# Remote-controlled demolition robot with concrete crusher

**Who and why**
- Contractors who take out walls, slabs and beams inside buildings, where an excavator can't enter and nobody should stand near the work.
- A tracked robot, driven by radio, with an arm that carries a concrete crusher.

**Access**
- Passes a 900 mm door opening.
- Sets up for work in a 2.2 m wide corridor.
- At most 1,500 kg with its tool, for floors and trailers.
- Drives at 2.5 km/h and climbs 25 degree ramps. Drives to the job for 30 minutes unplugged.

**Work**
- Works all round without moving the machine, on floors up to 5 degrees out of level.
- Reach of the jaws on level ground: 3 m ahead, 2.5 m aside, 3.5 m up.
- Lifts out a broken piece of 100 kg at 2 m.
- Bites concrete 300 mm thick, at any roll angle, with at least 120 kN between the jaws over the whole stroke.
- The arm is rated for 200 kg of tool, including whatever turns it. The crusher should stay within this.

**Supply and safety**
- 400 V three-phase, 32 A, five-pole IEC 60309 plug; 15 kW.
- The site cable gets caught: 300 N at its entry must do no harm.
- Emergency stop on the machine and on the radio. No single fault may defeat it.

**Environment**
- Concrete dust, spray and falling rubble. Full shifts at up to 35 °C.

**Making**
- 40 a year.
- The maker is a steel fabricator. Its own mill can't take a welded frame of this machine's size, and the volume justifies hardly any dedicated tooling.

# The design

**What the brief loads**

The hard case is the crusher stretched sideways from a machine that fits a door. I reckon with 245 kg of crusher and rotator, 85 kg of outer arm link, and 910 kg of body and turret. These masses are estimates. Boom and jib, about 150 kg, stand inside the tipping line and are left out.

**1. Narrow to travel, wide to stand**

The tracks are 780 mm over their outer edges; lamp screws make it 787 mm. Tracks alone would tip, so four legs fold down and put their pads' middles 733 mm from the centre line. Fixed outriggers fail at the door, and sliding beams would need a second cylinder at each foot to press it down.

With the teeth 3.0 m aside, 245 kg × 1.77 m + 85 kg × 0.73 m = 496 kg m stands against 910 × 0.733 = 667 kg m, or 74%. Fully stretched aside, at 3.85 m, the robot would fall. The controller therefore limits the moment to 75%, using inclinometers and cylinder sensors.

Each leg has a 75/40 cylinder. At its lowest position the lever is 59 mm: 79.5 kN × 0.059 m = 4.7 kN m, against 7.1 kN × 0.5 m = 3.6 kN m for half the weight on one foot. With the arm stretched out over one foot, this foot carries about three quarters of the weight, 10.7 kN or 5.4 kN m. The cylinder's lock valve holds that at about 210 bar.

**2. The power pack stays still; only a small turret slews**

A slewing house would give counterweight. But the pack's hood ends 724 mm behind the slew axis and would sweep far outside the tracks, and the mains would have to cross an endless joint. With the pack fixed, a rotary manifold carries four oil passages and a low-voltage slip ring.

A bought ball ring of 518 mm takes the arm's moment. Its 95 teeth and an 18-tooth pinion turn the motor's 400 N m into 2.1 kN m. The stretched arm needs 11 kN m × sin 5° = 1.0 kN m.

**3. Three links, with the jib's cylinder on the turret**

Two links of the same reach would be too long to work close in. I use 730, 1,190 and 800 mm, welded S355 boxes with 8 mm sides.

A jib cylinder on the boom would be simpler. From the turret it keeps the jib near its angle while the boom moves, and its weight stays low. The price is that the boom can push the jib past its range. Two 20 mm bars in the boom stop it, and the cylinder's valve yields at 250 bar.

At 180 bar, against the stretched, level arm or tool:

| Joint | Cylinder | Needed, kN m | Given, kN m |
|---|---|---|---|
| Boom, at 40° | 80/40 | 4.3 | 67.9 kN × 0.166 m = 11.3 |
| Jib, boom at 40° | 70/40 | 7.9; 11 with 100 kg | 69.3 kN × 0.191 m = 13.2 |
| Dipper, worst end | 70/40 | 3.7; 5.6 with 100 kg | 69.3 kN × 0.097 m = 6.7 |
| Tool tilt, worst end | 63/35 | 1.5; 2.7 with 100 kg | 3.3 through the linkage |

The boom's need is low because the jib's cylinder also lifts about the boom pin. With the boom leaning back at 134° the jib's lever shrinks to 147 mm: 10.2 kN m still hold the crusher, but a 100 kg piece must be drawn in. A direct cylinder can't give the tool its 130° of tilt, so two rockers and a link do.

**4. Crushing force in a slim housing**

Each jaw has a 100/60 cylinder, and an intensifier raises the oil to 400 bar: 314 kN. At 180 bar the same force needs a 149 mm bore. With 8 mm walls that is 165 mm, and the cheeks are 158 mm apart at most. A burst hose would let the jaws go slack, so each cylinder's port block holds a pilot-operated check valve for 400 bar on the closing port.

Open, the lever is 121 mm, so the teeth press at their middle with 314 × 0.121 / 0.248 = 153 kN. Shut, they press with 226 kN. The opening is 337 mm at the teeth's inner ends. A self-locking worm rotator gives endless roll.

Shut, a jaw's pivot pin carries 485 kN, or 144 MPa on two bushes of 60 × 28. These are hardened steel, greased and sealed. The pins at the cylinders' rods carry 314 kN on two of 50 × 26, or 121 MPa, and run in dry composite bushes like the arm's.

**5. One 15 kW pump on the mains, a small one on batteries**

A two-pole motor turns an 18 cm³ pump at 2,900 rpm: 52 L/min. Both tracks at 3 km/h take 2 × 440 cm³ × 58 rpm = 51 L/min. At 180 bar full flow is 15.7 kW, so the pump has a power limiter. It bolts straight to the motor and needs no coupling.

Two 1 kWh packs feed a 3 kW pump for travel: 2.05 / 3 = 41 minutes.

**6. Lines that cross moving joints**

- Hoses climb the boom's sides, cross its top joint in a slack loop and pass the dipper's pin closely, where the bend takes least length. The tool's hoses make one full turn before their couplings.
- Steel ducts take cables past the slew ring, out of falling grit.
- The mains cable enters by an arched 32 × 3 tube. 300 N × 0.476 m gives 79 MPa in it.
- A two-channel safety relay drops the pump contactors by one path and the valves by another.

**How it is made**

- Plate: laser- or plasma-cut S355, folded and welded. This suits 40 a year and asks for flat pieces and open weld access.
- Pin bores: hubs and bosses are turned, then bored in line after welding.
- Slew ring seat: milled on the finished hull by a jobbing shop.
- Pins: 42CrMo4, induction-hardened, ground and chromed.
- Jaws: 450 HB wear plate with screwed-on, hardened teeth.
- Lamp housings and cooler duct: printed PA12, since neither shape repays a mould.
- Foot pads: rubber, moulded onto steel plates; the one simple mould.
- Bought: cylinders, tracks, rollers, drives, valves, motor, pump, slew ring, rotator and electrics, except for one control board of my own.

**Assembly and service**

1. Weld, bore, paint and press in the bushes.
2. Fit the running gear, then towers and legs.
3. Fit valve, electric box, batteries, tank, motor and cooler.
4. Bolt down the slew ring, then covers and turret.
5. Pin on boom, jib and dipper, fit the cages with the arm's valves, then the tilt linkage and the tool plate with rotator and crusher.
6. Lay hoses and cables, fill, bleed and test the stops.

The hull valve comes out through a belly hatch. The hood lifts 200 mm before its two connectors are unplugged.

**Check against the brief**

- Door 900 mm: met, 787 mm.
- Corridor 2.2 m: met, 1.90 m while the legs swing, 1.67 m standing.
- Mass 1,500 kg: rated 1,450 kg. My tally of pieces is nearer 1,390; oil, hoses and cables add about 60 by estimate. To be weighed, and the rating corrected to the result.
- Speed: met on the mains, 3.0 km/h without leakage; 2.5 km/h leaves a sixth of the flow for it. Slower on batteries; to be tested.
- Ramp 25°: the drives give 13.1 kN against 6.0 kN. A sharp foot comes nearest behind, where the nose's prongs end 457 mm beyond the sprocket's axle and 28 mm above it: 457 × sin 25° − 28 × cos 25° = 168 mm, within the track's radius of 172 mm. Prongs 34 mm longer would touch at 21°. The tower cheeks also come to 168 mm, and the raised legs' heels, cut close round their pins, to 166 mm. Grip and clearance to be tested.
- Unplugged 30 minutes: to be tested; the 41 minutes at full load drain the packs completely.
- All-round work at 5° tilt: met, slewing 2.1 against 1.0 kN m. Reach shrinks there, and over the whole rear half the boom must stay above 88° to clear the hood.
- Reach: 3.4 m ahead and 3.0 m aside by estimate, to be tested; up, met, with the jaw pins at 4.3 m.
- 100 kg at 2 m: about 2.5 m aside by estimate; to be tested.
- Bite: met, 337 mm and at least 153 kN at the teeth's middle, at any roll.
- Tool 200 kg: missed, 245 kg. The cylinders carry it, but it costs reach. Jaws, housing and rotator must lose 45 kg and whatever blades add; the bite can give up for it only what friction in pins and seals leaves of 153 − 120 = 33 kN.
- Supply: met, 400 V, 32 A plug, 15 kW.
- Cable pull: met in the tube; the hood's sheet is to be tested.
- Stop: two channels; fault tests to be done.
- Dust, spray and rubble: seals, guards and covers to be tested.
- Heat: the cooler sheds 0.09 kW/K × 40 K = 3.6 kW; full shifts at 35 °C to be tested.
- Yearly 40, and the shop's limits: met, with the hull's milling sent out.

Weak spots that must go: the front end of the boom lug's weld sees an estimated 380 MPa at 250 bar, above the steel's yield, and is the first place to inspect. The lug's foot must run further forward, to a low toe, and the slew ring's screw in its way must move; the foot's length has to be worked out for shocks and fatigue. The jaws have no blades, so reinforcing bars have to be cut by other means. To keep people away from the work, the jaws need bolted blades behind the teeth, within the tool's 200 kg; their place, their overlap and the side load on the jaws have to be worked out.

The model that follows has none of this yet. Lugs, blades and the lighter crusher hold up its release.

design.py (build123d, millimetres) builds the pieces and their assembly, and ends with product, the parts list, where each made piece names the folder of its shop programs. Its other words: bodies: what moves as one, the first standing still; joins: how the copies of a body hold; joints: a tree, each at 0 in the pose drawn; stops: copies that meet at the end of a range; loops: pins that close a linkage; couples: gears, screws, belts and cables; cables: drawn only; order: each copy with the way it comes from, and how far; show: about six seconds of the product at work; yearly: how many are made in a year; spec: the ratings, loads, sizes and flows of such a product; drives: what moves each axis; tools: tool points with their payload. Part 1 of 6:

FILE: design.py
"""Remote demolition robot with a concrete crusher: tracks, four legs, a slewing turret and a three-part arm."""

import functools
import math
from collections import defaultdict, namedtuple
from contextlib import contextmanager

from build123d import *


# ---------------------------------------------------------------- Sizes
# Body sizes: x to the robot's left, y rearward from the slew axis, z up from the underside of the tracks.
# Links, legs and tool are drawn in their own side view: x along them, y up, z along their pins.

LIFT = 120
SLEW, BOOM_ANGLE, JIB_ANGLE, DIPPER_ANGLE, TOOL_ANGLE, ROLL = 49, 83, 1, 2, 1, 24

# Screws, grade 10.9 and all set with thread locker: clearance hole and pitch; socket cap head; button head; countersunk head
CLEAR = {3: 3.4, 4: 4.5, 6: 6.6, 8: 9, 10: 11, 12: 13.5, 16: 17.5}
PITCH = {3: 0.5, 4: 0.7, 6: 1, 8: 1.25, 10: 1.5, 12: 1.75, 14: 1.5, 16: 2, 18: 1.5, 22: 1.5, 32: 1.5}
CAP_HEAD = {3: 5.5, 4: 7, 6: 10, 8: 13, 10: 16, 12: 18, 16: 24}
BUTTON_HEAD = {6: (10.5, 3.3), 8: (14, 4.4)}
SUNK_HEAD = {8: 17.92, 10: 22.4}
KEY_SIZE = {3: 2.5, 4: 3, 6: 5, 8: 6, 10: 8, 12: 10, 16: 14}
WELD_NUT = (11, 5)  # DIN 929 M6, where the plate is thinner than its screw
LOCK_NUT = {6: (10, 5.2, 7), 8: (13, 6.8, 9.2)}  # ISO 7040: across flats, height of the hexagon, whole height

# Two ISO 2338 dowels, pressed into reamed holes, locate each bolted flange; grommets, plugs and sleeves
DOWEL_D, DOWEL_LENGTH, DOWEL_TIGHT, DOWEL_SLIP = 10, 20, 0.03, 10.2
DOWEL_SEAT = DOWEL_D - DOWEL_TIGHT
GROMMET_WALL, GROMMET_LIP = 3, 0.8
PLUG_LENGTH, PLUG_STUD = 36, 8  # IEC 61076-2-101, M12 x 1
SLEEVE_HOLE, SLEEVE_FLANGE = 10, 1

# Cut edges that a hand meets are broken before the paint: small pieces are tumbled, and long ones brushed to this chamfer
EDGE_BREAK = 0.2

# Pin joints: a chromed pin, keyed in the outer link's bosses, runs in two flanged bushes in the inner link's hub or in a cylinder's eye
Pin = namedtuple("Pin", "d half head_d head_t screw")
PIN_PLAY, PIN_SHORT, PIN_THREAD, LEAD_IN = 0.08, 0.5, 24, 1
RELIEF_R, RELIEF_DEEP = 0.8, 0.3  # the grinding wheel's run-out under a pin's head
PIN_FLAT, PIN_STOP, PIN_STOP_GAP = 2, (9, 18, 5), 0.3  # a flat on the head, so far outside the shank, lies against a welded stop
BUSH_WALL, BUSH_LENGTH, BUSH_FLANGE, BUSH_TIGHT, END_PLAY = 3, 26, 3, 0.08, 0.5
RING_D = {30: 55, 40: 70}
WELD_GAP = 0.4  # a ring or tube is this much smaller than the cut hole that it is welded into
EYE_D, EYE_NECK_HALF = {30: 56, 40: 62}, 22.5
NARROW, WIDE = 51, 71  # half lengths of the hubs
BOSS_LENGTH, SHORT_BOSS = 28, 20
NARROW_FORK, WIDE_FORK = NARROW + BUSH_FLANGE + END_PLAY, WIDE + BUSH_FLANGE + END_PLAY
SLIM_FORK, LUG_FORK, LEG_FORK = 38.5, 45.5, 59.5  # a cylinder's cross tube fills its fork, so that the pin is sheared and not bent
LONG = WIDE_FORK + SHORT_BOSS

# Hull
HULL_HALF, HULL_T, HULL_BOTTOM, HULL_TOP = 200, 6, 150, 405
FLOOR_Z, FLOOR_T = 154, 6
END_T, END_HALF, END_BOTTOM, END_TOP = 15, 208, -108, 178
SEAT_Z, SEAT_T, SEAT_HALF, SEAT_HOLE = 432, 20, (240, 275), 370
SEAT_TOP, LAND = SEAT_Z + SEAT_T, 1  # the slew ring's lands are milled so deep after welding
SEAT_TOOLING = [(x, y) for x in (-220, 220) for y in (-258, 258)]
BULKHEAD_Y, BULKHEAD_BOTTOM = 240, 345
FENDER_Z, FENDER_T, FENDER_ENDS, FENDER_LIP = 360, 5, (-540, 680), (-415, 645, 397)
FENDER_TOP = FENDER_Z + FENDER_T
TUBE_SIZE, TUBE_WALL, TUBE_R, TUBE_Z, TUBE_YS = (80, 60), 4, 8, 200, (-10, 220)
DRIVE_HOSE_HOLE, TENSION_HOSE_HOLE, LEG_HOSE_HOLE = (268, 266, 52), (-88, 200, 22), (140, 140, 44)
BELLY_HALF, BELLY_ENDS, BELLY_LAP, BELLY_T = 175, (36, 174), 18, 4  # the opening under the hull valve, and its hatch
BELLY_SCREWS = [(x, y) for x in (-150, 0, 150) for y in (BELLY_ENDS[0] - BELLY_LAP / 2, BELLY_ENDS[1] + BELLY_LAP / 2)]

# Running gear: rubber track 180 x 72 x 36
TRACK_X, TRACK_WIDTH, TRACK_PITCH, TRACK_LINKS = 300, 180, 72, 36
WHEEL_Z, WHEEL_R, BELT_R, SPROCKET_Y = 172, 134, 156, 485
SPROCKET_TEETH, SPROCKET_TIP, WHEEL_T = 12, 151, 20
PITCH_R = SPROCKET_TEETH * TRACK_PITCH / (2 * math.pi)
WHEEL_BASE = (TRACK_LINKS - SPROCKET_TEETH) * TRACK_PITCH / 2
IDLER_Y = SPROCKET_Y - WHEEL_BASE
ROLLER_R, ROLLER_YS, ROLLER_WAIST = 50, (-175, -35, 105, 245), (26, 36)
ROLLER_Z = WHEEL_Z - WHEEL_R + ROLLER_R
BEAM_IN, BEAM_T, BEAM_BOTTOM, BEAM_TOP, BEAM_ENDS = 60, 6, 56, 262, (-225, 330)
BEAM_LID_Z, BEAM_LID_T = 250, 5
AXLE_D, AXLE_SLOT, AXLE_COLLAR, AXLE_PLAY = 30, 30.4, (50, 3.4), 0.1  # of rollers and idlers
YOKE_IN, YOKE_T, YOKE_LENGTH, YOKE_BRIDGE = 50.5, 8, 148, 12
SLIDE_ENDS, SLIDE_HIGH, SLIDE_PLAY = (-20, 70), 42, 0.6
TENSION_Z, TENSION_SCREWS = 186, (-150, -80)
TAKE_UP, SLACKEN = 20, 40  # from its place in a new track the idler goes forward for stretch and wear, and back to change the track
DRIVE_X, DRIVE_PLATE_T = TRACK_X - BEAM_IN - BEAM_T, 12
DRIVE_PILOT, DRIVE_CIRCLE, DRUM_D, DRUM_CIRCLE, DRIVE_SCREWS = 150, 215, 140, 168, 8
DRIVE_VALVE, DRIVE_PORTS, DRIVE_PORT_Z = (30, (-66, -28), 64), (172, 32), 125  # half length, heights and width; the ports' middle and pitch
TRACK_COVER_X, TRACK_COVER_T, TRACK_COVER_HEM, TRACK_COVER_NOTCH = 386, 3, 66, 88
TRACK_COVER_SCREWS = [(-300, 210), (-300, 112), (90, 210), (198, 112)]

# Leg towers and legs, from the height of the leg pins
FOOT_DROP, LEG_LEAN = 370, 9
FRONT_TOWER_Y, REAR_TOWER_Y = -740, 850
LEG_X, LEG_HORN, LEG_ROD_PIN, LEG_RANGE = 230, (-48, 108), (447, -222), (-3, 118)
CHEEK_IN, CHEEK_T, TOWER_HALF = 43.5, 10, LEG_FORK - END_PLAY - BUSH_FLANGE
NECK_SIZE, NECK_WALL, NECK_R, NECK_Y, NECK_BACK = (100, 100), 8, 16, 70, -90
FLANGE_T = 20
CHEEK_DIP, CHEEK_ARCH, RIB_LENGTH, RIB_T = 46, [(45, -28), (125, -70)], 90, 12
TOWER_DOUBLER_T, TOWER_DOUBLER_END, TOWER_DOUBLER_TOP = 12, (185, 70), (100, 140)  # it ends short of the hubs and under the cylinders' eyes
TOWER_IN, TOWER_HORN = CHEEK_IN - TOWER_DOUBLER_T, (LEG_X + LEG_HORN[0], LEG_HORN[1])
TOWER_SCREWS = [(x, NECK_Y + y) for x in (-92, 92) for y in (-62, 0, 62)]
TOWER_DOWELS = [(x, NECK_Y + 31) for x in (-92, 92)]
NOSE_Z, NOSE_T, NOSE_SCREWS = 92, 3, [(-62, 170), (62, 170)]
LEG_IN, LEG_T, LEG_BELLY_T, SHOE_T, SHOE_R, SHOE_ENDS = 61, 6, 5, 8, 8, (400, 606)
PAD_T, PAD_PLATE_T, PAD_DRAFT, PAD_POCKET = 12, 4, 8, 18  # the rubber is vulcanised onto a plate, whose screws lie sunk in it
FOOT_RIM, FOOT_RIM_T, PAD_PLAY = 8, 8, 0.5  # a welded rim takes the drag and shields the rubber's bond
PAD_SCREWS = [(sum(SHOE_ENDS) / 2 + x, y) for x in (-58, 58) for y in (-35, 35)]
PAD_HIGH = PAD_PLATE_T + PAD_T
LEG_SOLE = SHOE_T + PAD_HIGH - FOOT_DROP
TOE_WINDOW = (40, 18, 68, 14)  # half width, sill and head above the shoe, corner radius
SHOE_HALF, WEDGE_T = 72, 30  # the front shoes are wedges, so thick at their front edge
WEDGE_MIDDLE = WEDGE_T - SHOE_HALF * math.tan(math.radians(LEG_LEAN))
LEG_BACK = ((325, -90), (600, -286))  # the side plates' upper edge under the leg's back
LEG_BACK_HIGH, LEG_BACK_BEVEL = 42, 27
LEG_GUARD_HALF, LEG_GUARD_HIGH, LEG_GUARD_BEVEL, LEG_GUARD_END, GUARD_T = 83, 94, 38, 425, 3
LEG_GUARD_NOTCH = 64  # on the hull's side the guard is cut back to here, and swings clear of the hoses

# Cylinders: bore, rod, length between the pins when closed, stroke, pin, the forks at base and rod; place and side of the valve block; posts for a guard; wall;
# the block's half length, height and half width; the spot on it where a sensor's socket lies, and the way that this faces
Ram = namedtuple("Ram", "bore rod closed stroke pin forks block turn posts high wall size sensor", defaults=((), 0, 5, (28, 30, 24), None))
LEG_RAM = Ram(75, 40, 390, 208.5, 30, (SLIM_FORK, LEG_FORK), 85, 0, (85, 185), LEG_GUARD_HIGH - GUARD_T, sensor=((-28, 53, 0), (-1, 0, 0)))
BOOM_RAM = Ram(80, 40, 585, 420, 30, (LUG_FORK, NARROW_FORK), 70, 180)
JIB_RAM = Ram(70, 40, 585, 425, 30, (LUG_FORK, SLIM_FORK), 64, 180, size=(25, 22, 30), sensor=((0, -44, -30), (0, 0, -1)))
DIPPER_RAM = Ram(70, 40, 540, 370, 30, (SLIM_FORK, NARROW_FORK), 300, -90)
TILT_RAM = Ram(63, 35, 545, 285, 30, (NARROW_FORK, WIDE_FORK), 250, 180, (110, 420), 66, sensor=((14, -42, -24), (0, 0, -1)))
JAW_RAM = Ram(100, 60, 310, 120, 40, (55.5, 30.5), 91, 180, wall=8, size=(25, 20, 30))
RAM_BASE, RAM_GLAND, RAM_NOSE = 50, 36, 44
CLEVIS_NOSE, CLEVIS_R, CLEVIS_ROOT, CLEVIS_EAR = 78, 40, 16, 20
WORKING_BAR, HIGHEST_BAR, TENSION_BAR, JAW_BAR = 180, 250, 60, 400

# Covers
DECK_HALF, DECK_BOTTOM, DECK_TOP, DECK_HOLE, COVER_T = 386, 368, 500, 530, 2
HOOD_SHOULDER, HOOD_TOP, HOOD_WALL_Y, SEAM_GAP = 650, 810, 428, 1
SKIRT_SCREW_Z = 388
LAMP_SCREW_YS, DECK_SCREW_YS, HOOD_SCREW_YS, MARKER_SCREW_YS = (-400, -280), (-190, 60), (170,), (470, 600)
SEAT_POSTS, DECK_POST, LID_POST, POST_D, POST_THREAD = (180, -240), (215, 215), (218, -385), 16, 16
LAMP_WALL, LAMP_RECESS, LAMP_SCREWS = 4, 10, [(-32, 0), (32, 0)]
VISOR_FRAME, VISOR_SINK = 12, 1.2
MAIN_SWITCH_AT, STOP_BUTTON_AT, PANEL_HOLE = (595, 572), (0, 542), 22.5  # IEC 60947-5-1 panel hole
SWITCH_CASE, BATTERY_SWITCH_AT, ANTENNA_AT, HATCH_D = (36, 48), (-355, 440), (-170, 600), 80
CABLE_EYE_Z, CABLE_EYE_T = 945, 6
GUIDE_D, GUIDE_WALL, GUIDE_BEND, GUIDE_FOOT_T, GUIDE_SCREW_CIRCLE, GUIDE_THREAD = 32, 3, 80, 6, 66, 20  # EN 60423 M32 conduit thread
BACKING_HALF, BACKING_ENDS, BACKING_NOTCH, HOOD_EARTH_AT = 80, (-95, 54), 22, (58, -10)
GUIDE_PATH = [(610, HOOD_TOP + GUIDE_FOOT_T), (610, 925), (770, 1122), (1086, 1040), (1086, 890)]

# Power pack
TANK_HALF, TANK_ENDS, TANK_BOTTOM, TANK_T, TANK_LID_T = 180, (295, 701), 166, 3, 20
TANK_TOP = FENDER_TOP + TANK_LID_T
TANK_SCREWS = [(x, y) for x in (-275, 275) for y in (520, 610)]
FILTER_AT, SUCTION_AT, GAUGE_AT = (-95, 352), (70, 352), (-15, 352)
PORT_D, PORT_RING, PORT_GROOVE = 44.5, (48, 3), (4, 2.3)  # the O-ring is squeezed 23% and fills 77% of its groove
BLIND_DEPTH = {6: 12, 8: 15, 10: 15}  # no screw hole goes through into the tank
DRAIN_Y, DRAIN_D, DRAIN_LENGTH = 335, 25, 15
MOTOR_Y, MOTOR_HIGH, MOTOR_FACE, MOUNT_HIGH, SHIELD_LENGTH = 565, 132, 55, 20, 75  # IEC 132 frame
MOTOR_FEET = [(x, y) for x in (-267, -89) for y in (-108, 108)]  # IEC 132 M feet, 178 x 216
MOTOR_Z = TANK_TOP + MOUNT_HIGH + MOTOR_HIGH
SAE_A_PILOT, SAE_A_BOLTS = 82.55, 106.4  # SAE A two-bolt flange
MOTOR_SHAFT, PUMP_SHAFT, PUMP_SHAFT_LENGTH = 38, (19.05, 4.76, 2), 41  # SAE J744 19-1 shaft end: diameter, width and height of the key
COOLER_X, COOLER_Z, COOLER_SPAN, COOLER_LEG_T = 195, 665, 105, 4
FAN_D, COOLER_HALF, COOLER_T, FAN_HIGH = 166, (100, 93), 48, 36
DUCT_MOUTH, DUCT_WALL, DUCT_SEAL, DUCT_SCREWS = (-101, -43, 35, 89), 3, (8, 4), [(86, 79), (86, -79), (-86, -79)]  # the seal is squeezed from 6
PUMP_PORT, CHECK_VALVE_LENGTH = (142, -60, 0), 50
FUSES_AT, FUSE_SCREWS = (262, -300), (-42, 42)
BATTERY_X, BATTERY_SIZE, BATTERY_SCREW_YS = 298, (104, 600, 78), (-228, 404)
CONNECTOR_AT, CONNECTOR_SCREWS, HULL_EARTH_AT = (338, 456), (-46, 46), (-165, -262)
AUX_PUMP_Y, UNIT_SCREWS = -165, [(-108, -22), (108, 22), (-108, 22), (108, -22)]
HULL_VALVE_Y, HULL_VALVE_TOP, HULL_VALVE_PITCH, HULL_VALVE_HIGH, HULL_VALVE_DEEP = 110, 410, 36, 110, 110
HULL_VALVE_COIL, HULL_VALVE_EARS = (28, 40, 45), (170, 42, 58, 12)  # the ears' reach, half width, depth under the top, and thickness
HULL_VALVE_SCREWS, VALVE_BRACKET_IN, VALVE_BRACKET_T = [(x, y) for x in (-159, 159) for y in (-28, 28)], 148, 10
CABLE_DUCT_X, CABLE_DUCT_HALF, CABLE_DUCT_HIGH, CABLE_DUCT_SCREWS = (267, 324), 156, 42, [(226, -176), (226, 176)]

# Electric box
BOX_Y, BOX_SIZE, BOX_WALL, BOX_PLATE_Z, BOX_PLATE_T = -425, (330, 240, 170), 2, 14, 4
BOX_FEET = [(x, y) for x in (-178, 178) for y in (-70, 70)]
BOX_LID_SCREWS = [(x, y) for x in (-153, 153) for y in (-108, 108)]
BOX_PLATE_SCREWS = [(x, y) for x in (-128, 128) for y in (-92, 92)]
BOX_ENTRIES = [(x, z) for z in (60, 110) for x in (-125, -90, -55, -20, 55, 90, 125)]
RAIL_Y, RAIL_LENGTH, RAIL_SCREWS = 45, 250, (-118, 118)  # DIN rail 35 x 7.5
SWITCHGEAR = {"Earth terminal": (-100, 10, 58), "Safety relay": (-78, 23, 100), "Soft starter": (-30, 45, 110), "Contactor": (24, 45, 92), "Breaker": (80, 54, 76)}
BOARD_AT, BOARD_SIZE, BOARD_T, STANDOFF = (-45, -53), (130, 98), 1.6, 10
BOARD_HOLES = [(x, y) for x in (-60, 60) for y in (-44, 44)]
BOARD_PLUGS = {"supply": (-50, 21), "lamps and fan": (-8, 21), "relay": (17, 21), "coils": (41, 21), "bus": (40, -39), "radio": (9, -39), "sensors": (-24, -39)}
RADIO_AT, RADIO_SCREWS, RADIO_JACK = (75, -55), 40, (21, 0, 56)
CHARGER_SCREWS, CHARGER_Z = [(-62, 0), (62, 0)], BOX_SIZE[2] + 13

# Slew ring and turret
RING_OUT, RING_SPLIT, RING_HIGH, RING_STEP = 518, 457, 46, 10
RING_IN_CIRCLE, RING_OUT_CIRCLE, RING_SCREWS, RING_DOWEL_ANGLE = 424, 490, 18, 30
MODULE, RING_TEETH, PINION_TEETH, PINION_WIDE, PINION_BORE, BACKLASH = 4, 95, 18, 40, 32, 0.3
PINION_KEY, PINION_OFF = (10, 3.3), MODULE * (RING_TEETH - PINION_TEETH) / 2  # DIN 6885 keyway
RING_Z, RING_PILOT, TURRET_LAND = SEAT_TOP - LAND, RING_SPLIT - 0.6, (368, 528)
TURRET_Z, TURRET_T, TURRET_R, TURRET_NOSE = RING_Z + RING_HIGH + RING_STEP - LAND, 20, 262, (345, 90)
TURRET_TOP = TURRET_Z + TURRET_T
MANIFOLD_FEET, MANIFOLD_SCREWS, MANIFOLD_HOLE, MANIFOLD_FORK_T = [(-64, 0), (64, 0)], [(-76, -18), (-76, 18)], 118, 8
SPINDLE_D, SPINDLE_PORTS = 110, (27, 22)  # four G1/2 ports, each with room for a nut of 27 across flats
SPINDLE_TOP, DRIVER_X, DRIVER_D, DRIVER_HIGH, DRIVER_PLAY = TURRET_TOP - 4, -48, 12, 17, 0.5  # a pin on the spindle stands loose in the fork's slot
ACCESS_D, ACCESS_AT, GEAR_NIPPLE_AT = 22, (-RING_IN_CIRCLE / 2, 0), (-186, -24)  # over the inner ring's screws, and over its teeth
MANIFOLD_Z, MANIFOLD_PLATE_T = TUBE_Z + TUBE_SIZE[1] / 2, 10
TURRET_TOOLING = [(-120, 0), (120, 0), (-60, -105), (-60, 105)]
LUG_T, BOOM_LUG_T, BOOM_LUG_IN, RAM_LUG_IN = 12, 20, 78, 48
LUG_TOE, REAR_LUG_TAIL, FRONT_LUG_TAIL = 6, 125, 260  # the cylinders' lugs run out to a low toe, so far behind their pins
BOOM_LUG_TOOLING = [(-100, -20), (-50, -80)]  # from the boom's pin

# Cages: x forward, y outward
CAGE_IN, CAGE_T, CAGE_TOP, CAGE_HALF, CAGE_OUT, CAGE_RAIL_Z = 116, 4, 905, 182, 312, 680
CAGE_TUBE, CAGE_TUBE_WALL, CAGE_BEND = 20, 2, 40
HOOP_INSET, HOOP_TOP = CAGE_BEND - (CAGE_BEND - CAGE_TUBE) * math.cos(math.radians(45)), 868  # the hoop stands in the rail's corners
HOOP_X, HOOP_Y = CAGE_HALF - HOOP_INSET, CAGE_OUT - HOOP_INSET
CAGE_FOOT = TURRET_TOP + CAGE_T
HOOP_PATH = [(-HOOP_X, CAGE_FOOT), (-HOOP_X, HOOP_TOP), (HOOP_X, HOOP_TOP), (HOOP_X, CAGE_FOOT)]
RAIL_PATH = [(-CAGE_HALF, CAGE_IN + CAGE_T), (-CAGE_HALF, CAGE_OUT), (CAGE_HALF, CAGE_OUT), (CAGE_HALF, CAGE_IN + CAGE_T)]
VALVE_SCREWS = [(x, y) for x in (-92, 92) for y in (160, 194)]
ROOF_T, ROOF_SCREWS = 3, [(-105, 137), (105, 137)]
ROOF_CREASE, ROOF_EDGE = (240, CAGE_TOP + ROOF_T), (HOOP_Y + 14, HOOP_TOP + 9)
EAVE_SCREWS, ROOF_TAB_T = [(-88, 36), (88, 36)], 6  # down the slope from the crease; the main valve goes in between their tabs
SHIELD_IN, SHIELD_TOP = 204, 826
WORK_LAMP_X, WORK_LAMP_Y, WORK_LAMP_DROP = 45, 196, 55
WORK_LAMP_FOOT_T, WORK_LAMP_SCREWS = 4, [(0, -15), (0, 15)]

# Arm: pins of the turret (forward, up) and of each link
BOOM_PIN, BOOM_RAM_PIN, JIB_RAM_PIN = (160, 660), (-120, 660), (325, 600)
JIB_PIN, BOOM_HORN = (730, 0), (787, 118)
DIPPER_PIN, JIB_LEVER, DIPPER_RAM_PIN = (1190, 0), (240, -60), (450, -106)
TOOL_PIN, ROCKER_PIN, DIPPER_LEVER, TILT_RAM_PIN = (800, 0), (700, 0), (145, -170), (10, 155)
ROCKER_TIP, ROCKER_LEVER, LINK_LENGTH, TOOL_LEVER = (290, 0), (183, 52), 200, (47, 189)
BOOM_RANGE = (40, 137)  # above the horizontal; the other ranges are measured from the link before
JIB_RANGE, DIPPER_RANGE, TILT_RANGE = (-134, -17), (-104, 8), (-95, 35)
BOOM_FOR_JIB = 92  # the jib's cylinder stands on the turret, and reaches both ends of the jib's range with the boom here
FORK_IN, FORK_T, JIB_IN, JIB_WEB_T, WEB_T = 57, 8, 41, 5, 6
EAR_IN, EAR_T, LINK_IN, ROCKER_T = 77, 10, 50, 15
STOP_LENGTH, STOP_T, FOLD_STOP_AT = 44, 20, 110  # two bars in the boom end the jib's range; the lower one lies so far along the jib's edge
JIB_ROOT_R, JIB_LEVER_R, JIB_SPUR = 55, 42, (58, 58, 102)  # the spur meets the upper bar: its face's angle, first and last radius
HOSE_EYE_X, HOSE_EYE_AT, HOSE_COIL = 250, (102, 90), (690, 150, 80)  # the guide and the slack of the tool's hoses
HOSE_GUARD_SIZE, HOSE_GUARD_X = (70, 92, 30), 890
HOSE_LOOP_SIZE, HOSE_LOOP_AT = (20, 100, 62), (372, 10)
DIPPER_CHIN = ((182, -168), (274, -66))
TILT_GUARD_HALF, TILT_GUARD_BEVEL, TILT_GUARD_ENDS, TILT_GUARD_SLOTS = 52, 22, (55, 490), (350, 378, 406)

# Inclinometers on the hull's floor and on the left of each link
HULL_SENSOR_AT, LINK_SENSORS = (-60, -76), {"boom": (400, -10), "jib": (700, -30), "dipper": (420, 0)}
SENSOR_SCREWS, SENSOR_FOOT_T, SENSOR_PAD_T = [(-34, 11), (34, -11)], 4, 10

# Tool plate and rotator
TOOL_PLATE_X, TOOL_PLATE_T, TOOL_AXIS, TOOL_FLANGE = 133, 12, 70, (126, 136)
ROTATOR_LENGTH, ROTOR_SCREWS = 285, [(x, y) for x in (-26, 26) for y in (-66, 66)]
TOOL_BOLTS = [(x, y) for x in (-108, 108) for y in (-118, 0, 118)]  # outside the ears' welds, and a driver passes the bosses
TOOL_DOWELS, ROTOR_DOWELS = [(0, 100), (0, -90)], [(-60, 0), (60, 0)]
COUPLING_X, COUPLING_PITCH, COUPLING_LENGTH = -146, 40, 100

# Crusher, from the middle between the jaw pins; a jaw, from its pin
CRUSHER_BACK, CRUSHER_BACK_T, CRUSHER_T = -440, 20, 10
CRUSHER_X = TOOL_PLATE_X + TOOL_PLATE_T + ROTATOR_LENGTH + CRUSHER_BACK_T - CRUSHER_BACK
CRUSHER_FRONT_IN, CRUSHER_REAR_IN, CRUSHER_FOLDS, CRUSHER_BEND, DOUBLER_T = 60, 79, (-235, -115), 25, 20
HEEL_T, HEEL_END, HEEL_HALF = 15, -305, 122  # a plate inside each cheek carries the cylinders' bosses
SPINE_T, SPINE_TIE, SPINE_GAP = 12, (-328, -240), 37  # a web ties the cheeks together at their rear folds
JAW_PIN, JAW_RAM_PIN, JAW_LEVER, JAW_SWING = (0, 175), (-390, 55), (-132, 56), 48
EAR_R, JAW_BOSS_D, JAW_BOSS_OUT = 62, 84, 94
JAW_HALF, JAW_RECESS, JAW_BEVEL = 30, 20, 5
JAW_HUB_HALF, JAW_HUB_D, JAW_TONGUE_HALF = 29, 86, 25  # milled, so that the plate's thickness enters no fit
JAW_BUSH_LENGTH, JAW_SEAL = 28, (74, 4.5)  # greased steel bushes; an O-ring round each flange is squeezed 22% between hub and boss
NIPPLE_D, NIPPLE_STUD, NIPPLE_SINK, NIPPLE_THREAD = 10, 5.5, (22, 16), 9  # DIN 71412 A, M10 x 1
GREASE_BORE, GREASE_OUTLET, GREASE_ANGLE = 9, 4, -35  # the outlet lies square to the bite's force
JAW_FORK, JAW_LEVER_HALF = JAW_HUB_HALF + BUSH_FLANGE + END_PLAY, JAW_RAM.forks[1] - END_PLAY - BUSH_FLANGE
CLEVIS_HALF = JAW_RAM.forks[1] + CLEVIS_EAR
BRIDGE_X, BRIDGE_HALF, BOOSTER_SIZE, BOOSTER_SCREWS = -108, 120, (70, 120), [(-22, 0), (22, 0)]
TOOTH_SEAT = ((183, 12), (283, 90))
TOOTH_SIZE, TOOTH_GROOVE, TOOTH_GROOVES = (126, 100, 24), 8, range(-54, 55, 18)
TOOTH_LIP, TOOTH_SEAT_WIDTH, TOOTH_SCREWS, TOOTH_SINK, TOOTH_THREAD = 10, 2 * JAW_TONGUE_HALF + 0.3, (-36, 36), 16, 28
TOOTH_KEY, TOOTH_KEY_PLAY, TOOTH_RELIEF, KEY_SLOT_R = 30, 0.2, 12, 7  # a rib across the tooth lies in a slot across the seat
TOOLING_D, TOOLING_HOLES = 8, [(-66, 58), (-46, 20), (46, 20), (0, 50)]  # behind the cheeks, they hold the jaw on the mill
DOUBLER_TOOLING, HEEL_TOOLING, ROCKER_TOOLING = [(-26, -108), (-14, 0), (-26, 108)], [(-328, -98), (-328, 98), (-424, 0)], [(48, 30), (238, 26)]

PINS = {
    "Cylinder pin": Pin(30, WIDE, 42, 6, 8),
    "Link pin": Pin(30, LONG, 42, 6, 8),
    "Horn pin": Pin(30, CHEEK_IN + CHEEK_T, 42, 6, 8),
    "Clevis pin": Pin(50, CLEVIS_HALF, 62, 6, 8),
    "Crusher pin": Pin(40, CRUSHER_REAR_IN + CRUSHER_T - 6, 50, 6, 8),
    "Elbow pin": Pin(40, NARROW_FORK + BOSS_LENGTH, 56, 8, 10),
    "Main pin": Pin(40, WIDE_FORK + BOSS_LENGTH, 56, 8, 10),
    "Jaw pin": Pin(60, JAW_BOSS_OUT, 72, 10, 10),
}
PIN_SINK = (PINS["Crusher pin"].head_d + 0.6, PINS["Crusher pin"].head_t)

# ---------------------------------------------------------------- Modelling aids
Lobe = namedtuple("Lobe", "x y r")
LOW = (Align.CENTER, Align.CENTER, Align.MIN)


def polar(r, degrees):
    return Vector(r * math.cos(math.radians(degrees)), r * math.sin(math.radians(degrees)))


def bearing(a, b):
    """The direction from a to b in degrees."""
    way = Vector(b) - Vector(a)
    return math.degrees(math.atan2(way.Y, way.X))


def circle_of(d, count, start=0):
    return [tuple(polar(d / 2, start + 360 * k / count))[:2] for k in range(count)]


def outline(*corners):
    """A face, drawn counterclockwise: (x, y) is a corner, (x, y, r) a rounded one, and a Lobe an arc about its centre (r < 0: hollow)."""
    spots = [Vector(c[0], c[1]) for c in corners]
    radii = [c.r if isinstance(c, Lobe) else 0 for c in corners]
    ways = [bearing(a, b) + math.degrees(math.asin((p - q) / (b - a).length))
            for a, b, p, q in zip(spots, spots[1:] + spots[:1], radii, radii[1:] + radii[:1])]
    turns = []
    for corner, spot, r, before, after in zip(corners, spots, radii, ways[-1:] + ways, ways):
        turn = (after - before + 180) % 360 - 180
        if r:
            turn = (after - before) % 360 if r > 0 else -((before - after) % 360)
        elif len(corner) == 3:
            r = math.copysign(corner[2], turn)
            spot += polar(r / math.cos(math.radians(turn / 2)), before + turn / 2 + 90)
        turns.append([spot + polar(r, before + turn * k / 2 - 90) for k in range(3)])
    edges = []
    for here, ahead in zip(turns, turns[1:] + turns[:1]):
        if (here[0] - here[2]).length > 1e-6:
            edges.append(Edge.make_three_point_arc(*here))
        edges.append(Edge.make_line(here[2], ahead[0]))
    return Face(Wire(edges))


def mirrored(*corners):
    """The outline that is symmetric about the y axis, from its right half, drawn upward."""
    left = [Lobe(-c.x, c.y, c.r) if isinstance(c, Lobe) else (-c[0], *c[1:]) for c in reversed(corners)]
    return outline(*corners, *left)


def rounded(x0, y0, x1, y1, r):
    return outline((x0, y0, r), (x1, y0, r), (x1, y1, r), (x0, y1, r))


def strip(path, t, r):
    """The section of a strip that is folded with inner radius r along the path; its metal lies on the left."""
    ways = [bearing(a, b) for a, b in zip(path, path[1:])]
    right, left = [], []
    for spot, before, after in zip(path, ways[:1] + ways, ways + ways[-1:]):
        turn = (after - before + 180) % 360 - 180
        across = tuple(Vector(spot) + polar(t / math.cos(math.radians(turn / 2)), before + turn / 2 + 90))[:2]
        right.append((*spot, r + t * (turn > 0)) if turn else spot)
        left.append((*across, r + t * (turn < 0)) if turn else across)
    return outline(*right, *reversed(left))


def through(a, b, c):
    """The plane through three points, which run counterclockwise as seen from outside."""
    return Plane(origin=a, z_dir=(Vector(b) - Vector(a)).cross(Vector(c) - Vector(a)))


def upright(a, b):
    """The upright plane from a to b in plan; outside is on the right."""
    return through((a[0], a[1], 0), (b[0], b[1], 0), (b[0], b[1], 1))


def meet(*planes):
    a, b, c = (p.z_dir for p in planes)
    p, q, r = (plane.z_dir.dot(plane.origin) for plane in planes)
    return (b.cross(c) * p + c.cross(a) * q + a.cross(b) * r) / a.dot(b.cross(c))


def facet(plane, *borders):
    """The polygon that the borders, in counterclockwise order, cut from the plane."""
    return [meet(plane, a, b) for a, b in zip(borders[-1:] + borders, borders)]


def opposite(points):
    """The same facet on the other side of x = 0."""
    return [Vector(-p.X, p.Y, p.Z) for p in map(Vector, reversed(points))]


def across(points):
    """A facet that spans both sides of x = 0, from the corners of one side."""
    return [*map(Vector, points), *opposite(points)]


def abut(a, b, c, d):
    """Whether the edge from c to d runs back along the edge from a to b."""
    way = (b - a).normalized()
    return max((p - a).cross(way).length for p in (c, d)) < 0.01 and min((c - d).dot(way), (c - a).dot(way), (b - d).dot(way)) > 1


def folded(facets, t, r, beside=(), edge=0):
    """Sheet folded with inner radius r. Each facet is an outer face, counterclockwise, and hangs on the first one before it that has an edge
    in common with it. At other common edges, also with the facets of the pieces beside it, the inner corners meet for a weld.
    The facets' cut edges are broken by "edge", but for a weld's root."""
    polygons = [[Vector(p) for p in f] for f in (*facets, *beside)]
    sides = [list(zip(f, f[1:] + f[:1])) for f in polygons]
    normals = [sum((a.cross(b) for a, b in s), Vector()).normalized() for s in sides]
    common = {(i, k): (j, m) for i, s in enumerate(sides) for k, side in enumerate(s) for j, u in enumerate(sides) for m, other in enumerate(u) if abut(*side, *other)}
    parent = {i: min(j for (f, _), (j, _) in common.items() if f == i) for i in range(1, len(facets))}
    bends = {(i, k) for (i, k), (j, _) in common.items() if parent.get(i) == j or parent.get(j) == i}

    def angle(i, k):
        a, b = sides[i][k]
        n, m = normals[i], normals[common[i, k][0]]
        return math.atan2(n.cross(m).dot((b - a).normalized()), n.dot(m))

    def set_back(i, k):
        if (i, k) not in common:
            return 0
        j, turn, bent = common[i, k][0], angle(i, k), (i, k) in bends
        return (r * bent + t * (turn > 0)) * math.tan(abs(turn) / 2) + (0.2 if j < len(facets) and not bent else 0)

    def plate(i, corners):
        solid = Solid.extrude(Face(Wire.make_polygon(corners)), normals[i] * -t)
        middles = [(a + b) / 2 - normals[i] * depth for k, (a, b) in enumerate(zip(corners, corners[1:] + corners[:1])) if (i, k) not in bends
                   for depth in ((0,) if (i, k) in common else (0, t))]
        return solid.chamfer(edge, None, [e for e in solid.edges() if any((e @ 0.5 - p).length < 0.01 for p in middles)]) if edge else solid

    flats = []
    for i in range(len(facets)):
        borders = [Plane(origin=a, z_dir=normals[i].cross(b - a)).offset(set_back(i, k)) for k, (a, b) in enumerate(sides[i])]
        flats.append(facet(Plane(origin=polygons[i][0], z_dir=normals[i]), *borders))
    parts = [plate(i, corners) for i, corners in enumerate(flats)]
    for (i, k), (j, m) in common.items():
        if parent.get(j) == i:
            a, b, n, turn = flats[i][k], flats[i][(k + 1) % len(flats[i])], normals[i], angle(i, k)
            way = (b - a).normalized()
            ends = sorted((p - a).dot(way) for p in (a, b, flats[j][m], flats[j][(m + 1) % len(flats[j])]))
            p, q = a + way * ends[1], a + way * ends[2]
            axis = Axis(a - n * (r + t), way) if turn > 0 else Axis(a + n * r, -way)
            parts.append(Solid.revolve(Face(Wire.make_polygon([p, q, q - n * t, p - n * t])), math.degrees(abs(turn)), axis))
    return parts[0].fuse(*parts[1:], tol=1e-4)


def trough(half, high, bevel, crest, shoulder, hem, far_shoulder=None):
    """The five facets of a guard along x: crest and shoulder give each edge's first and last x, hem the skirt's lower corners."""
    top = [[(x, high, side * (half - bevel)) for x in crest] for side in (1, -1)]
    rim = [[(x, high - bevel, side * half) for x in edge] for side, edge in ((1, shoulder), (-1, far_shoulder or shoulder))]
    return [[*top[0], *top[1][::-1]], [*rim[0], *top[0][::-1]], [*top[1], *rim[1][::-1]],
            [*((x, y, half) for x, y in hem), *rim[0][::-1]], [*rim[1], *((x, y, -half) for x, y in reversed(hem))]]


def break_rim(part, t, size):
    """Breaks the edges along both faces of the plate that is being built, which is t thick. Size 0 leaves it as it is cut."""
    normals = defaultdict(list)
    for face in part.faces():
        for edge in face.edges():
            normals[edge].append(face.normal_at(edge @ 0.5))
    if size:
        chamfer([edge for edge, n in normals.items() if abs(n[0].dot(n[-1])) < 0.5 and abs(edge.length - t) > 0.01], size)


def break_openings(part, size):
    """Breaks the edges of the slots and holes in the sheet that is being built."""
    if size:
        chamfer([edge for face in part.faces() for wire in face.inner_wires() for edge in wire.edges()], size)


def holes(d, *spots, on=None, depth=1000):
    """Holes in the piece that is being built, square to the plane "on"."""
    with Locations(*[(on or Plane.XY).location * Pos(*spot) for spot in spots]):
        Hole(d / 2, depth)


def rod(d, start, end, on=None, at=(0, 0), mode=Mode.ADD):
    """A round stretch from start to end along the normal of the plane "on"."""
    with Locations((on or Plane.XY).location * Pos(*at, start)):
        Cylinder(d / 2, end - start, align=LOW, mode=mode)


def block(xs, ys, zs, mode=Mode.ADD):
    with Locations((xs[0], ys[0], zs[0])):
        Box(xs[1] - xs[0], ys[1] - ys[0], zs[1] - zs[0], align=Align.MIN, mode=mode)


def section(*corners):
    """The half section (radius, z) of a turned piece."""
    return Plane.XZ * outline(*corners)


def stud(d, length):
    return {"male": True, "d": d, "pitch": PITCH[d], "from": [0, 0, 0], "to": [0, 0, -length]}


def tapped(d, spots, depth, on=None, way=-1):
    """Threads that go into a bought unit from the plane "on", against its normal or (way = 1) along it."""
    place = lambda spot, z: list(((on or Plane.XY).location * Pos(*spot, z)).position)
    return [{"male": False, "d": d, "pitch": PITCH[d], "from": place(spot, 0), "to": place(spot, way * depth)} for spot in spots]


def tap(threads):
    for thread in threads:
        if not thread["male"]:
            way = Vector(thread["to"]) - Vector(thread["from"])
            rod(thread["d"], 0, way.length, on=Plane(origin=thread["from"], z_dir=way), mode=Mode.SUBTRACT)


def sockets(*ports):
    """The threads of keyed M12 sockets in a bought unit, each from its spot and the way that it faces."""
    return [thread | {"pitch": 1} for spot, way in ports for thread in tapped(12, [(0, 0)], PLUG_STUD + 2, Plane(origin=spot, z_dir=way))]


def keyed(shaft, start, end, mode=Mode.ADD):
    """A stretch of shaft along x with its key; or, subtracted, the bore that it slides into."""
    (d, width, high), play = shaft, 0 if mode == Mode.ADD else 0.03
    rod(d + play, start, end, on=Plane.YZ, mode=mode)
    block((start, end), (-(width + play) / 2, (width + play) / 2), (0, d / 2 + high + 4 * play), mode=mode)


def bent_tube(path, d, wall, radius):
    """Tube along a path in the XY plane."""
    with BuildPart() as tube:
        with BuildLine() as line:
            FilletPolyline(*path, radius=radius)
        with BuildSketch(Plane(origin=path[0], z_dir=Vector(path[1]) - Vector(path[0]))):
            Circle(d / 2)
            Circle(d / 2 - wall, mode=Mode.SUBTRACT)
        sweep(path=line.wire())
    return tube.part


def involute_teeth(count, thick, inner, outer):
    """A gear's outline with a tooth on the x axis, which is so thick at the pitch circle."""
    pitch, roll = MODULE * count / 2, lambda a: math.tan(a) - a
    base = pitch * math.cos(math.radians(20))
    half = lambda r: math.degrees(thick / 2 / pitch + roll(math.radians(20)) - roll(math.acos(min(base / r, 1))))
    start = max(inner, base)
    radii, edges = (start, (2 * start + outer) / 3, outer), []
    for k in range(count):
        at, ahead = 360 * k / count, 360 * (k + 1) / count
        rising, falling = [polar(r, at - half(r)) for r in radii], [polar(r, at + half(r)) for r in reversed(radii)]
        root = [polar(inner, at + half(inner)), polar(inner, (at + ahead) / 2), polar(inner, ahead - half(inner))]
        edges += [Edge.make_three_point_arc(*rising), Edge.make_three_point_arc(rising[2], polar(outer, at), falling[0]),
                  Edge.make_three_point_arc(*falling), Edge.make_three_point_arc(*root)]
        if inner < base:
            edges += [Edge.make_line(falling[2], root[0]), Edge.make_line(root[2], polar(start, ahead - half(start)))]
    return Face(Wire(edges))


# ---------------------------------------------------------------- Frames of the links
FLIP, OVER = Rot(0, 180, 0), Rot(180, 0, 0)
BODY = Pos(0, 0, LIFT)
FRONT_TOWER_Z = (WEDGE_MIDDLE - LEG_SOLE) * math.cos(math.radians(LEG_LEAN)) + PAD_HIGH - LIFT
FRONT_TOWER = Pos(0, FRONT_TOWER_Y, FRONT_TOWER_Z) * Rot(90 - LEG_LEAN, 0, 0)
REAR_TOWER = Pos(0, REAR_TOWER_Y, FOOT_DROP - LIFT) * Rot(90, 0, 0) * FLIP
END_Z = NECK_BACK - FLANGE_T - END_T  # the inner face of the hull's end plates, in a tower's frame
TURRET = BODY * Rot(0, 0, SLEW - 90)
ARM = TURRET * Plane.XZ.location
BOOM = ARM * Pos(*BOOM_PIN) * Rot(0, 0, BOOM_ANGLE)
JIB = BOOM * Pos(*JIB_PIN) * Rot(0, 0, JIB_ANGLE - BOOM_ANGLE)
DIPPER = JIB * Pos(*DIPPER_PIN) * Rot(0, 0, DIPPER_ANGLE - JIB_ANGLE)
TOOL = DIPPER * Pos(*TOOL_PIN) * Rot(0, 0, TOOL_ANGLE - DIPPER_ANGLE)
CRUSHER = TOOL * Pos(CRUSHER_X, TOOL_AXIS) * Rot(ROLL, 0, 0)


def seen(frame, other, spot):
    """A spot of the other frame, as this frame sees it."""
    return (frame.inverse() * other * Pos(*spot)).position


def aimed(frame, spot, other, target):
    """The frame at the spot whose x axis points at the other frame's target."""
    return frame * Pos(*spot) * Rot(0, 0, bearing(spot, seen(frame, other, target)))


def rocker_frame():
    """The rockers close the four-bar linkage between dipper and tool plate."""
    reach = (seen(DIPPER, TOOL, TOOL_LEVER) - Vector(ROCKER_PIN)).length
    lead = math.acos((reach**2 + ROCKER_TIP[0] ** 2 - LINK_LENGTH**2) / (2 * reach * ROCKER_TIP[0]))
    return aimed(DIPPER, ROCKER_PIN, TOOL, TOOL_LEVER) * Rot(0, 0, math.degrees(lead))


ROCKER = rocker_frame()
LINK = aimed(ROCKER, ROCKER_TIP, TOOL, TOOL_LEVER)


def hull_end(tower, z):
    """The y of an end plate's inner face at height z."""
    return meet(Plane(tower).offset(END_Z), Plane.YZ, Plane.XY.offset(z)).Y


# The planes of the covers on the left side
SKIRT = Plane.YZ.offset(DECK_HALF)
DECK = Plane.XY.offset(DECK_TOP)
HEM = Plane.XY.offset(DECK_BOTTOM)
BEVEL = through((DECK_HALF, -250, 410), (DECK_HALF, 660, 466), (328, -250, DECK_TOP))
SEAM = through((0, 155, DECK_TOP), (0, 100, DECK_BOTTOM), (1, 100, DECK_BOTTOM))
PROW = through((0, -440, DECK_TOP), (0, -612, 420), (1, -612, 420))
LAMP_BACK, LAMP_SIDE = upright((DECK_HALF, -232), (238, -436)), upright((238, -436), (205, -560))
HOOD_FOOT = meet(BEVEL, DECK, SEAM)
HOOD_FLANK = upright(tuple(HOOD_FOOT), tuple(meet(BEVEL, DECK, Plane.XZ.offset(-660))))
HOOD_BROW = meet(HOOD_FLANK, SEAM, Plane.XY.offset(HOOD_SHOULDER))
HOOD_EAVE = through(HOOD_BROW, meet(HOOD_FLANK, Plane.XZ.offset(-660), Plane.XY.offset(HOOD_SHOULDER)), (250, 630, HOOD_TOP))
HOOD_ROOF = Plane.XY.offset(HOOD_TOP)
HOOD_SLOPE = through(HOOD_BROW, (0, 510, HOOD_TOP), HOOD_BROW - Vector(1, 0, 0))
HOOD_BACK = through((0, 724, DECK_BOTTOM), (0, 668, HOOD_TOP), (1, 724, DECK_BOTTOM))
HOOD_CORNER = through((DECK_HALF, 664, DECK_BOTTOM), (326, 724, DECK_BOTTOM), meet(HOOD_BACK, Plane.YZ.offset(300), HOOD_ROOF))
HOOD_WALL_TURNS = [(262, 340), (110, HOOD_WALL_Y)]


# ---------------------------------------------------------------- Pins, bosses, hubs and bushes
NIPPLE_SEAT = PINS["Jaw pin"].head_t - NIPPLE_SINK[1]


def pin_flat(kind):
    """From a pin's axis to the flat on its head; a head that lies sunk has none."""
    return None if kind == "Crusher pin" else PINS[kind].d / 2 + PIN_FLAT


def pin(kind):
    """A headed pin, tapped at its tip for the cap's screw. A jaw's pin leads grease from a nipple in its head to the gap between the bushes."""
    d, half, head_d, head_t, screw = PINS[kind]
    r, tip = (d - PIN_PLAY) / 2, PIN_SHORT - 2 * half
    with BuildPart() as part:
        revolve(section((0, tip), (r - LEAD_IN, tip), (r, tip + 2 * LEAD_IN), (r, -4 * RELIEF_R), (r - RELIEF_DEEP, -2 * RELIEF_R), (r - RELIEF_DEEP, 0, RELIEF_R),
                        (head_d / 2, 0), (head_d / 2, head_t - LEAD_IN), (head_d / 2 - LEAD_IN, head_t), (0, head_t)), Axis.Z)
        rod(screw, tip, tip + PIN_THREAD, mode=Mode.SUBTRACT)
        if pin_flat(kind):
            block((pin_flat(kind), head_d), (-head_d, head_d), (0, head_t), mode=Mode.SUBTRACT)
        if kind == "Jaw pin":
            rod(NIPPLE_SINK[0], NIPPLE_SEAT, head_t, mode=Mode.SUBTRACT)
            rod(NIPPLE_D, NIPPLE_SEAT - NIPPLE_THREAD, NIPPLE_SEAT, mode=Mode.SUBTRACT)
            rod(GREASE_BORE, -half - GREASE_OUTLET / 2, NIPPLE_SEAT, mode=Mode.SUBTRACT)
            rod(GREASE_OUTLET, 0, d, on=Plane.YZ, at=(0, 0.5 - half), mode=Mode.SUBTRACT)
    return part.part


def cap(kind):
    """The cap on a pin's tip, countersunk for ISO 10642."""
    _, _, d, t, screw = PINS[kind]
    hole, sink = CLEAR[screw] / 2, SUNK_HEAD[screw] / 2
    with BuildPart() as part:
        revolve(section((hole, 0), (d / 2, 0), (d / 2, t - LEAD_IN), (d / 2 - LEAD_IN, t), (sink, t), (hole, t - sink + hole)), Axis.Z)
    return part.part


def ring(outer, bore, length):
    """A turned ring with a lead-in at each end, bored in line after welding."""
    r, b = outer / 2, bore / 2
    with BuildPart() as part:
        revolve(section((b + LEAD_IN, 0), (r - LEAD_IN, 0), (r, LEAD_IN), (r, length - LEAD_IN), (r - LEAD_IN, length),
                        (b + LEAD_IN, length), (b, length - LEAD_IN), (b, LEAD_IN)), Axis.Z)
    return part.part


def seat(d):
    """The bore that takes the bush for a pin of that size."""
    return d + 2 * BUSH_WALL


def ring_holes(d, *spots):
    holes(RING_D[d] + WELD_GAP, *spots)


def bush(d, length=BUSH_LENGTH, flange=None):
    """As sold: pressing it into its seat closes the bore to d."""
    with BuildPart() as part:
        rod(seat(d) + BUSH_TIGHT, -length, 0)
        rod(flange or seat(d) + 12, 0, BUSH_FLANGE)
        holes(d + BUSH_TIGHT, (0, 0))
    return part.part


def make_jaw_bush():
    return bush(PINS["Jaw pin"].d, JAW_BUSH_LENGTH, JAW_SEAL[0])


def o_ring(bore, cord):
    with BuildPart() as part:
        Torus((bore + cord) / 2, cord / 2)
    return part.part


def make_jaw_seal():
    return o_ring(*JAW_SEAL)


NIPPLE_THREADS = [stud(NIPPLE_D, NIPPLE_STUD) | {"pitch": 1}]

def make_grease_nipple():
    with BuildPart() as part:
        with BuildSketch():
            RegularPolygon(5.5, 6, major_radius=False)
        extrude(amount=3)
        rod(NIPPLE_D, -NIPPLE_STUD, 0)
        revolve(section((0, 3), (3.5, 3), (2.2, 6), (3.25, 8), (2, 10), (0, 10)), Axis.Z)
    return part.part


def make_cylinder_pin():
    return pin("Cylinder pin")


def make_link_pin():
    return pin("Link pin")


def make_horn_pin():
    return pin("Horn pin")


def make_clevis_pin():
    return pin("Clevis pin")


def make_crusher_pin():
    return pin("Crusher pin")


def make_elbow_pin():
    return pin("Elbow pin")


def make_main_pin():
    return pin("Main pin")


def make_jaw_pin():
    return pin("Jaw pin")


def make_pin_stop():
    wide, long, t = PIN_STOP
    with BuildPart() as part:
        extrude(rounded(0, -long / 2, wide, long / 2, 2), t)
    return part.part


def make_small_cap():
    return cap("Cylinder pin")


def make_large_cap():
    return cap("Main pin")


def make_crusher_cap():
    return cap("Crusher pin")


def make_jaw_cap():
    return cap("Jaw pin")


def make_clevis_cap():
    return cap("Clevis pin")


def make_eye_boss():
    return ring(RING_D[30], 30, WIDE - NARROW_FORK)


def make_lug_boss():
    return ring(RING_D[30], 30, WIDE - LUG_FORK)


def make_horn_boss():
    return ring(RING_D[30], 30, CHEEK_IN + CHEEK_T - SLIM_FORK)


def make_leg_boss():
    return ring(RING_D[30], 30, WIDE - LEG_FORK)


def make_short_boss():
    return ring(RING_D[30], 30, SHORT_BOSS)


def make_main_boss():
    return ring(RING_D[40], 40, BOSS_LENGTH)


def make_jaw_boss():
    return ring(JAW_BOSS_D, PINS["Jaw pin"].d, JAW_BOSS_OUT - JAW_FORK)


def make_crusher_boss():
    """The pin's head lies sunk in it, flush with the cheek."""
    size = PINS["Crusher pin"]
    r, b, sink, floor = RING_D[40] / 2, size.d / 2, PIN_SINK[0] / 2, size.half - JAW_RAM.forks[0]
    with BuildPart() as part:
        revolve(section((b + LEAD_IN, 0), (r - LEAD_IN, 0), (r, LEAD_IN), (r, floor + size.head_t), (sink, floor + size.head_t), (sink, floor),
                        (b + LEAD_IN, floor), (b, floor - LEAD_IN), (b, LEAD_IN)), Axis.Z)
    return part.part


def make_tower_hub():
    return ring(RING_D[30], seat(30), BUSH_LENGTH)


def make_link_hub():
    return ring(RING_D[30], seat(30), 2 * WIDE)


def make_wide_hub():
    return ring(RING_D[40], seat(40), 2 * WIDE)


def make_narrow_hub():
    return ring(RING_D[40], seat(40), 2 * NARROW)


def post(length, d=POST_D, screw=6):
    """A post that is welded on at its foot and takes a screw."""
    r = d / 2
    with BuildPart() as part:
        revolve(section((0, 0), (r, 0), (r, length - 0.5), (r - 0.5, length), (0, length)), Axis.Z)
        rod(screw, length - POST_THREAD if length >= 25 else 0, length, mode=Mode.SUBTRACT)
    return part.part


def make_small_weld_nut():
    across_flats, high = WELD_NUT
    with BuildPart() as part:
        with BuildSketch():
            RegularPolygon(across_flats / 2, 6, major_radius=False)
        extrude(amount=high)
        holes(6, (0, 0))
    return part.part


def weld_stud(d, length):
    with BuildPart() as part:
        rod(d, -length, 0)
        chamfer(part.edges().sort_by(Axis.Z)[0], 0.5)
    return part.part


def make_earth_lug():
    with BuildPart() as part:
        extrude(outline(Lobe(0, 0, 6), (18, -3), (18, 3)), 1)
        block((11, 22), (-3, 3), (0, 6))
        holes(6.4, (0, 0))
    return part.part


def make_dowel():
    with BuildPart() as part:
        rod(DOWEL_D, 0, DOWEL_LENGTH)
        chamfer(part.edges().filter_by(GeomType.CIRCLE), LEAD_IN)
    return part.part


def grommet(hole, t):
    """Its flange lies on z = 0, and its lip snaps behind the plate."""
    r, bore = hole / 2, hole / 2 - GROMMET_WALL
    with BuildPart() as part:
        revolve(section((bore, -t - 1.8), (r - 0.4, -t - 1.8), (r + GROMMET_LIP, -t), (r, -t), (r, 0), (r + 4, 0), (r + 4, 3, 2), (bore, 3, 2)), Axis.Z)
    return part.part


def make_small_grommet():
    return grommet(TENSION_HOSE_HOLE[2], HULL_T)


def make_leg_grommet():
    return grommet(LEG_HOSE_HOLE[2], END_T)


def make_drive_grommet():
    return grommet(DRIVE_HOSE_HOLE[2], HULL_T)


def make_guide_grommet():
    return grommet(GUIDE_D, GUIDE_FOOT_T)


def make_filter_hatch():
    """A blanking plug over the return filter, through whose cap the tank is filled"""
    r = HATCH_D / 2
    with BuildPart() as part:
        revolve(section((0, -COVER_T - 1.8), (r - 0.4, -COVER_T - 1.8), (r + GROMMET_LIP, -COVER_T), (r, -COVER_T), (r, 0), (r + 6, 0), (r + 6, 2.5, 2), (0, 2.5)), Axis.Z)
    return part.part


SIGNAL_PLUG_THREAD = [stud(12, PLUG_STUD) | {"pitch": 1}]


def make_signal_plug():
    with BuildPart() as part:
        revolve(section((0, -PLUG_STUD), (6, -PLUG_STUD), (6, 0), (7.5, 0), (7.5, 10), (6.5, 10), (6.5, 26), (5, PLUG_LENGTH), (0, PLUG_LENGTH)), Axis.Z)
        rod(8, -PLUG_STUD, -1, mode=Mode.SUBTRACT)
        block((3, 4.5), (-0.7, 0.7), (-PLUG_STUD, 0))
    return part.part


# ---------------------------------------------------------------- Hull
SEAT_DOWELS, PLATE_DOWELS = (circle_of(d, 2, RING_DOWEL_ANGLE) for d in (RING_IN_CIRCLE, RING_OUT_CIRCLE))


def tube_outline(y, grow):
    w, h = TUBE_SIZE[0] / 2 + grow, TUBE_SIZE[1] / 2 + grow
    return rounded(y - w, TUBE_Z - h, y + w, TUBE_Z + h, TUBE_R + grow)


def make_hull_side(edge=EDGE_BREAK):
    front, rear, half = functools.partial(hull_end, FRONT_TOWER), hull_end(REAR_TOWER, 0), SEAT_HALF[1]
    with BuildPart() as part:
        extrude(outline((front(HULL_BOTTOM), HULL_BOTTOM), (rear, HULL_BOTTOM), (rear, FENDER_TOP), (half + 70, FENDER_TOP, 80), (half, SEAT_Z),
                        (-half, SEAT_Z), (-half, HULL_TOP, 8), (front(HULL_TOP), HULL_TOP)), HULL_T)
        break_rim(part, HULL_T, edge)
        for y in TUBE_YS:
            extrude(tube_outline(y, WELD_GAP / 2), HULL_T, mode=Mode.SUBTRACT)
        for *spot, d in (DRIVE_HOSE_HOLE, TENSION_HOSE_HOLE):
            holes(d, spot)
    return part.part


def belly_outline(grow):
    return rounded(-BELLY_HALF - grow / 2, BELLY_ENDS[0] - grow, BELLY_HALF + grow / 2, BELLY_ENDS[1] + grow, 16)


def make_belly_hatch(edge=EDGE_BREAK):
    """Behind it lie the hull valve's fittings, coils and plugs; the whole valve comes out this way."""
    with BuildPart() as part:
        extrude(belly_outline(BELLY_LAP), BELLY_T)
        break_rim(part, BELLY_T, edge)
        holes(CLEAR[6], *BELLY_SCREWS)
    return part.part


def make_valve_bracket():
    with BuildPart() as part:
        block((VALVE_BRACKET_IN, HULL_HALF - HULL_T), (-HULL_VALVE_EARS[1], HULL_VALVE_EARS[1]), (0, VALVE_BRACKET_T))
        holes(8, *HULL_VALVE_SCREWS[2:])
    return part.part


def make_cable_duct():
    """It carries the leads past the slew ring, behind a wall and outside the gap through which grit falls."""
    (inner, outer), half, high, (x, y) = CABLE_DUCT_X, CABLE_DUCT_HALF, CABLE_DUCT_HIGH, CABLE_DUCT_SCREWS[1]
    end = y + 14
    tab = [(inner, half + 6), (x - 12, half + 6), (x - 12, end), (outer, end)]
    floor = [(u, v, 0) for u, v in (*tab, *[(u, -v) for u, v in reversed(tab)])]
    walls = [[(u, -v, 0), (u, -v, high), (u, v, high), (u, v, 0)] for u, v in ((inner, half), (outer, -end))]
    with BuildPart() as part:
        add(folded([floor, *walls], COVER_T, 3))
        holes(CLEAR[6], *CABLE_DUCT_SCREWS)
    return part.part


def make_hull_floor(edge=EDGE_BREAK):
    half = HULL_HALF - HULL_T
    with BuildPart() as part:
        block((-half, half), (hull_end(FRONT_TOWER, FLOOR_Z + FLOOR_T), hull_end(REAR_TOWER, 0)), (0, FLOOR_T))
        holes(30, (0, -270), (0, 270))  # water runs out
        holes(44, (0, DRAIN_Y))
        break_rim(part, FLOOR_T, edge)
        extrude(belly_outline(0), FLOOR_T, mode=Mode.SUBTRACT)
        holes(CLEAR[8], *[(x, AUX_PUMP_Y + y) for x, y in UNIT_SCREWS])
        holes(6, *BELLY_SCREWS, *[(x, BOX_Y + y) for x, y in BOX_FEET], *[(HULL_SENSOR_AT[0] + x, HULL_SENSOR_AT[1] + y) for x, y in SENSOR_SCREWS])
    return part.part


def make_hull_end(edge=EDGE_BREAK):
    x, y, d = LEG_HOSE_HOLE
    with BuildPart() as part:
        extrude(rounded(-END_HALF, END_BOTTOM, END_HALF, END_TOP, 6), END_T)
        break_rim(part, END_T, edge)
        holes(CLEAR[16], *TOWER_SCREWS)
        holes(DOWEL_SLIP, *TOWER_DOWELS)
        holes(d, (-x, y), (x, y))
    return part.part


def make_bulkhead():
    half = HULL_HALF - HULL_T
    with BuildPart() as part:
        extrude(mirrored((130, BULKHEAD_BOTTOM + 25, 40), (170, BULKHEAD_BOTTOM, 30), (half, BULKHEAD_BOTTOM), (half, SEAT_Z)), HULL_T)
    return part.part


def make_ring_seat():
    x, y = SEAT_HALF
    with BuildPart() as part:
        extrude(rounded(-x, -y - 6, x, y + 6, 20), SEAT_T)
        holes(SEAT_HOLE, (0, 0))
        rod(RING_PILOT, SEAT_T - LAND, SEAT_T, mode=Mode.SUBTRACT)
        holes(CLEAR[8], *SEAT_TOOLING)
        holes(6, *[(side * u, v) for side in (1, -1) for u, v in CABLE_DUCT_SCREWS])
        holes(12, *circle_of(RING_IN_CIRCLE, RING_SCREWS))
        holes(DOWEL_SEAT, *SEAT_DOWELS)
    return part.part
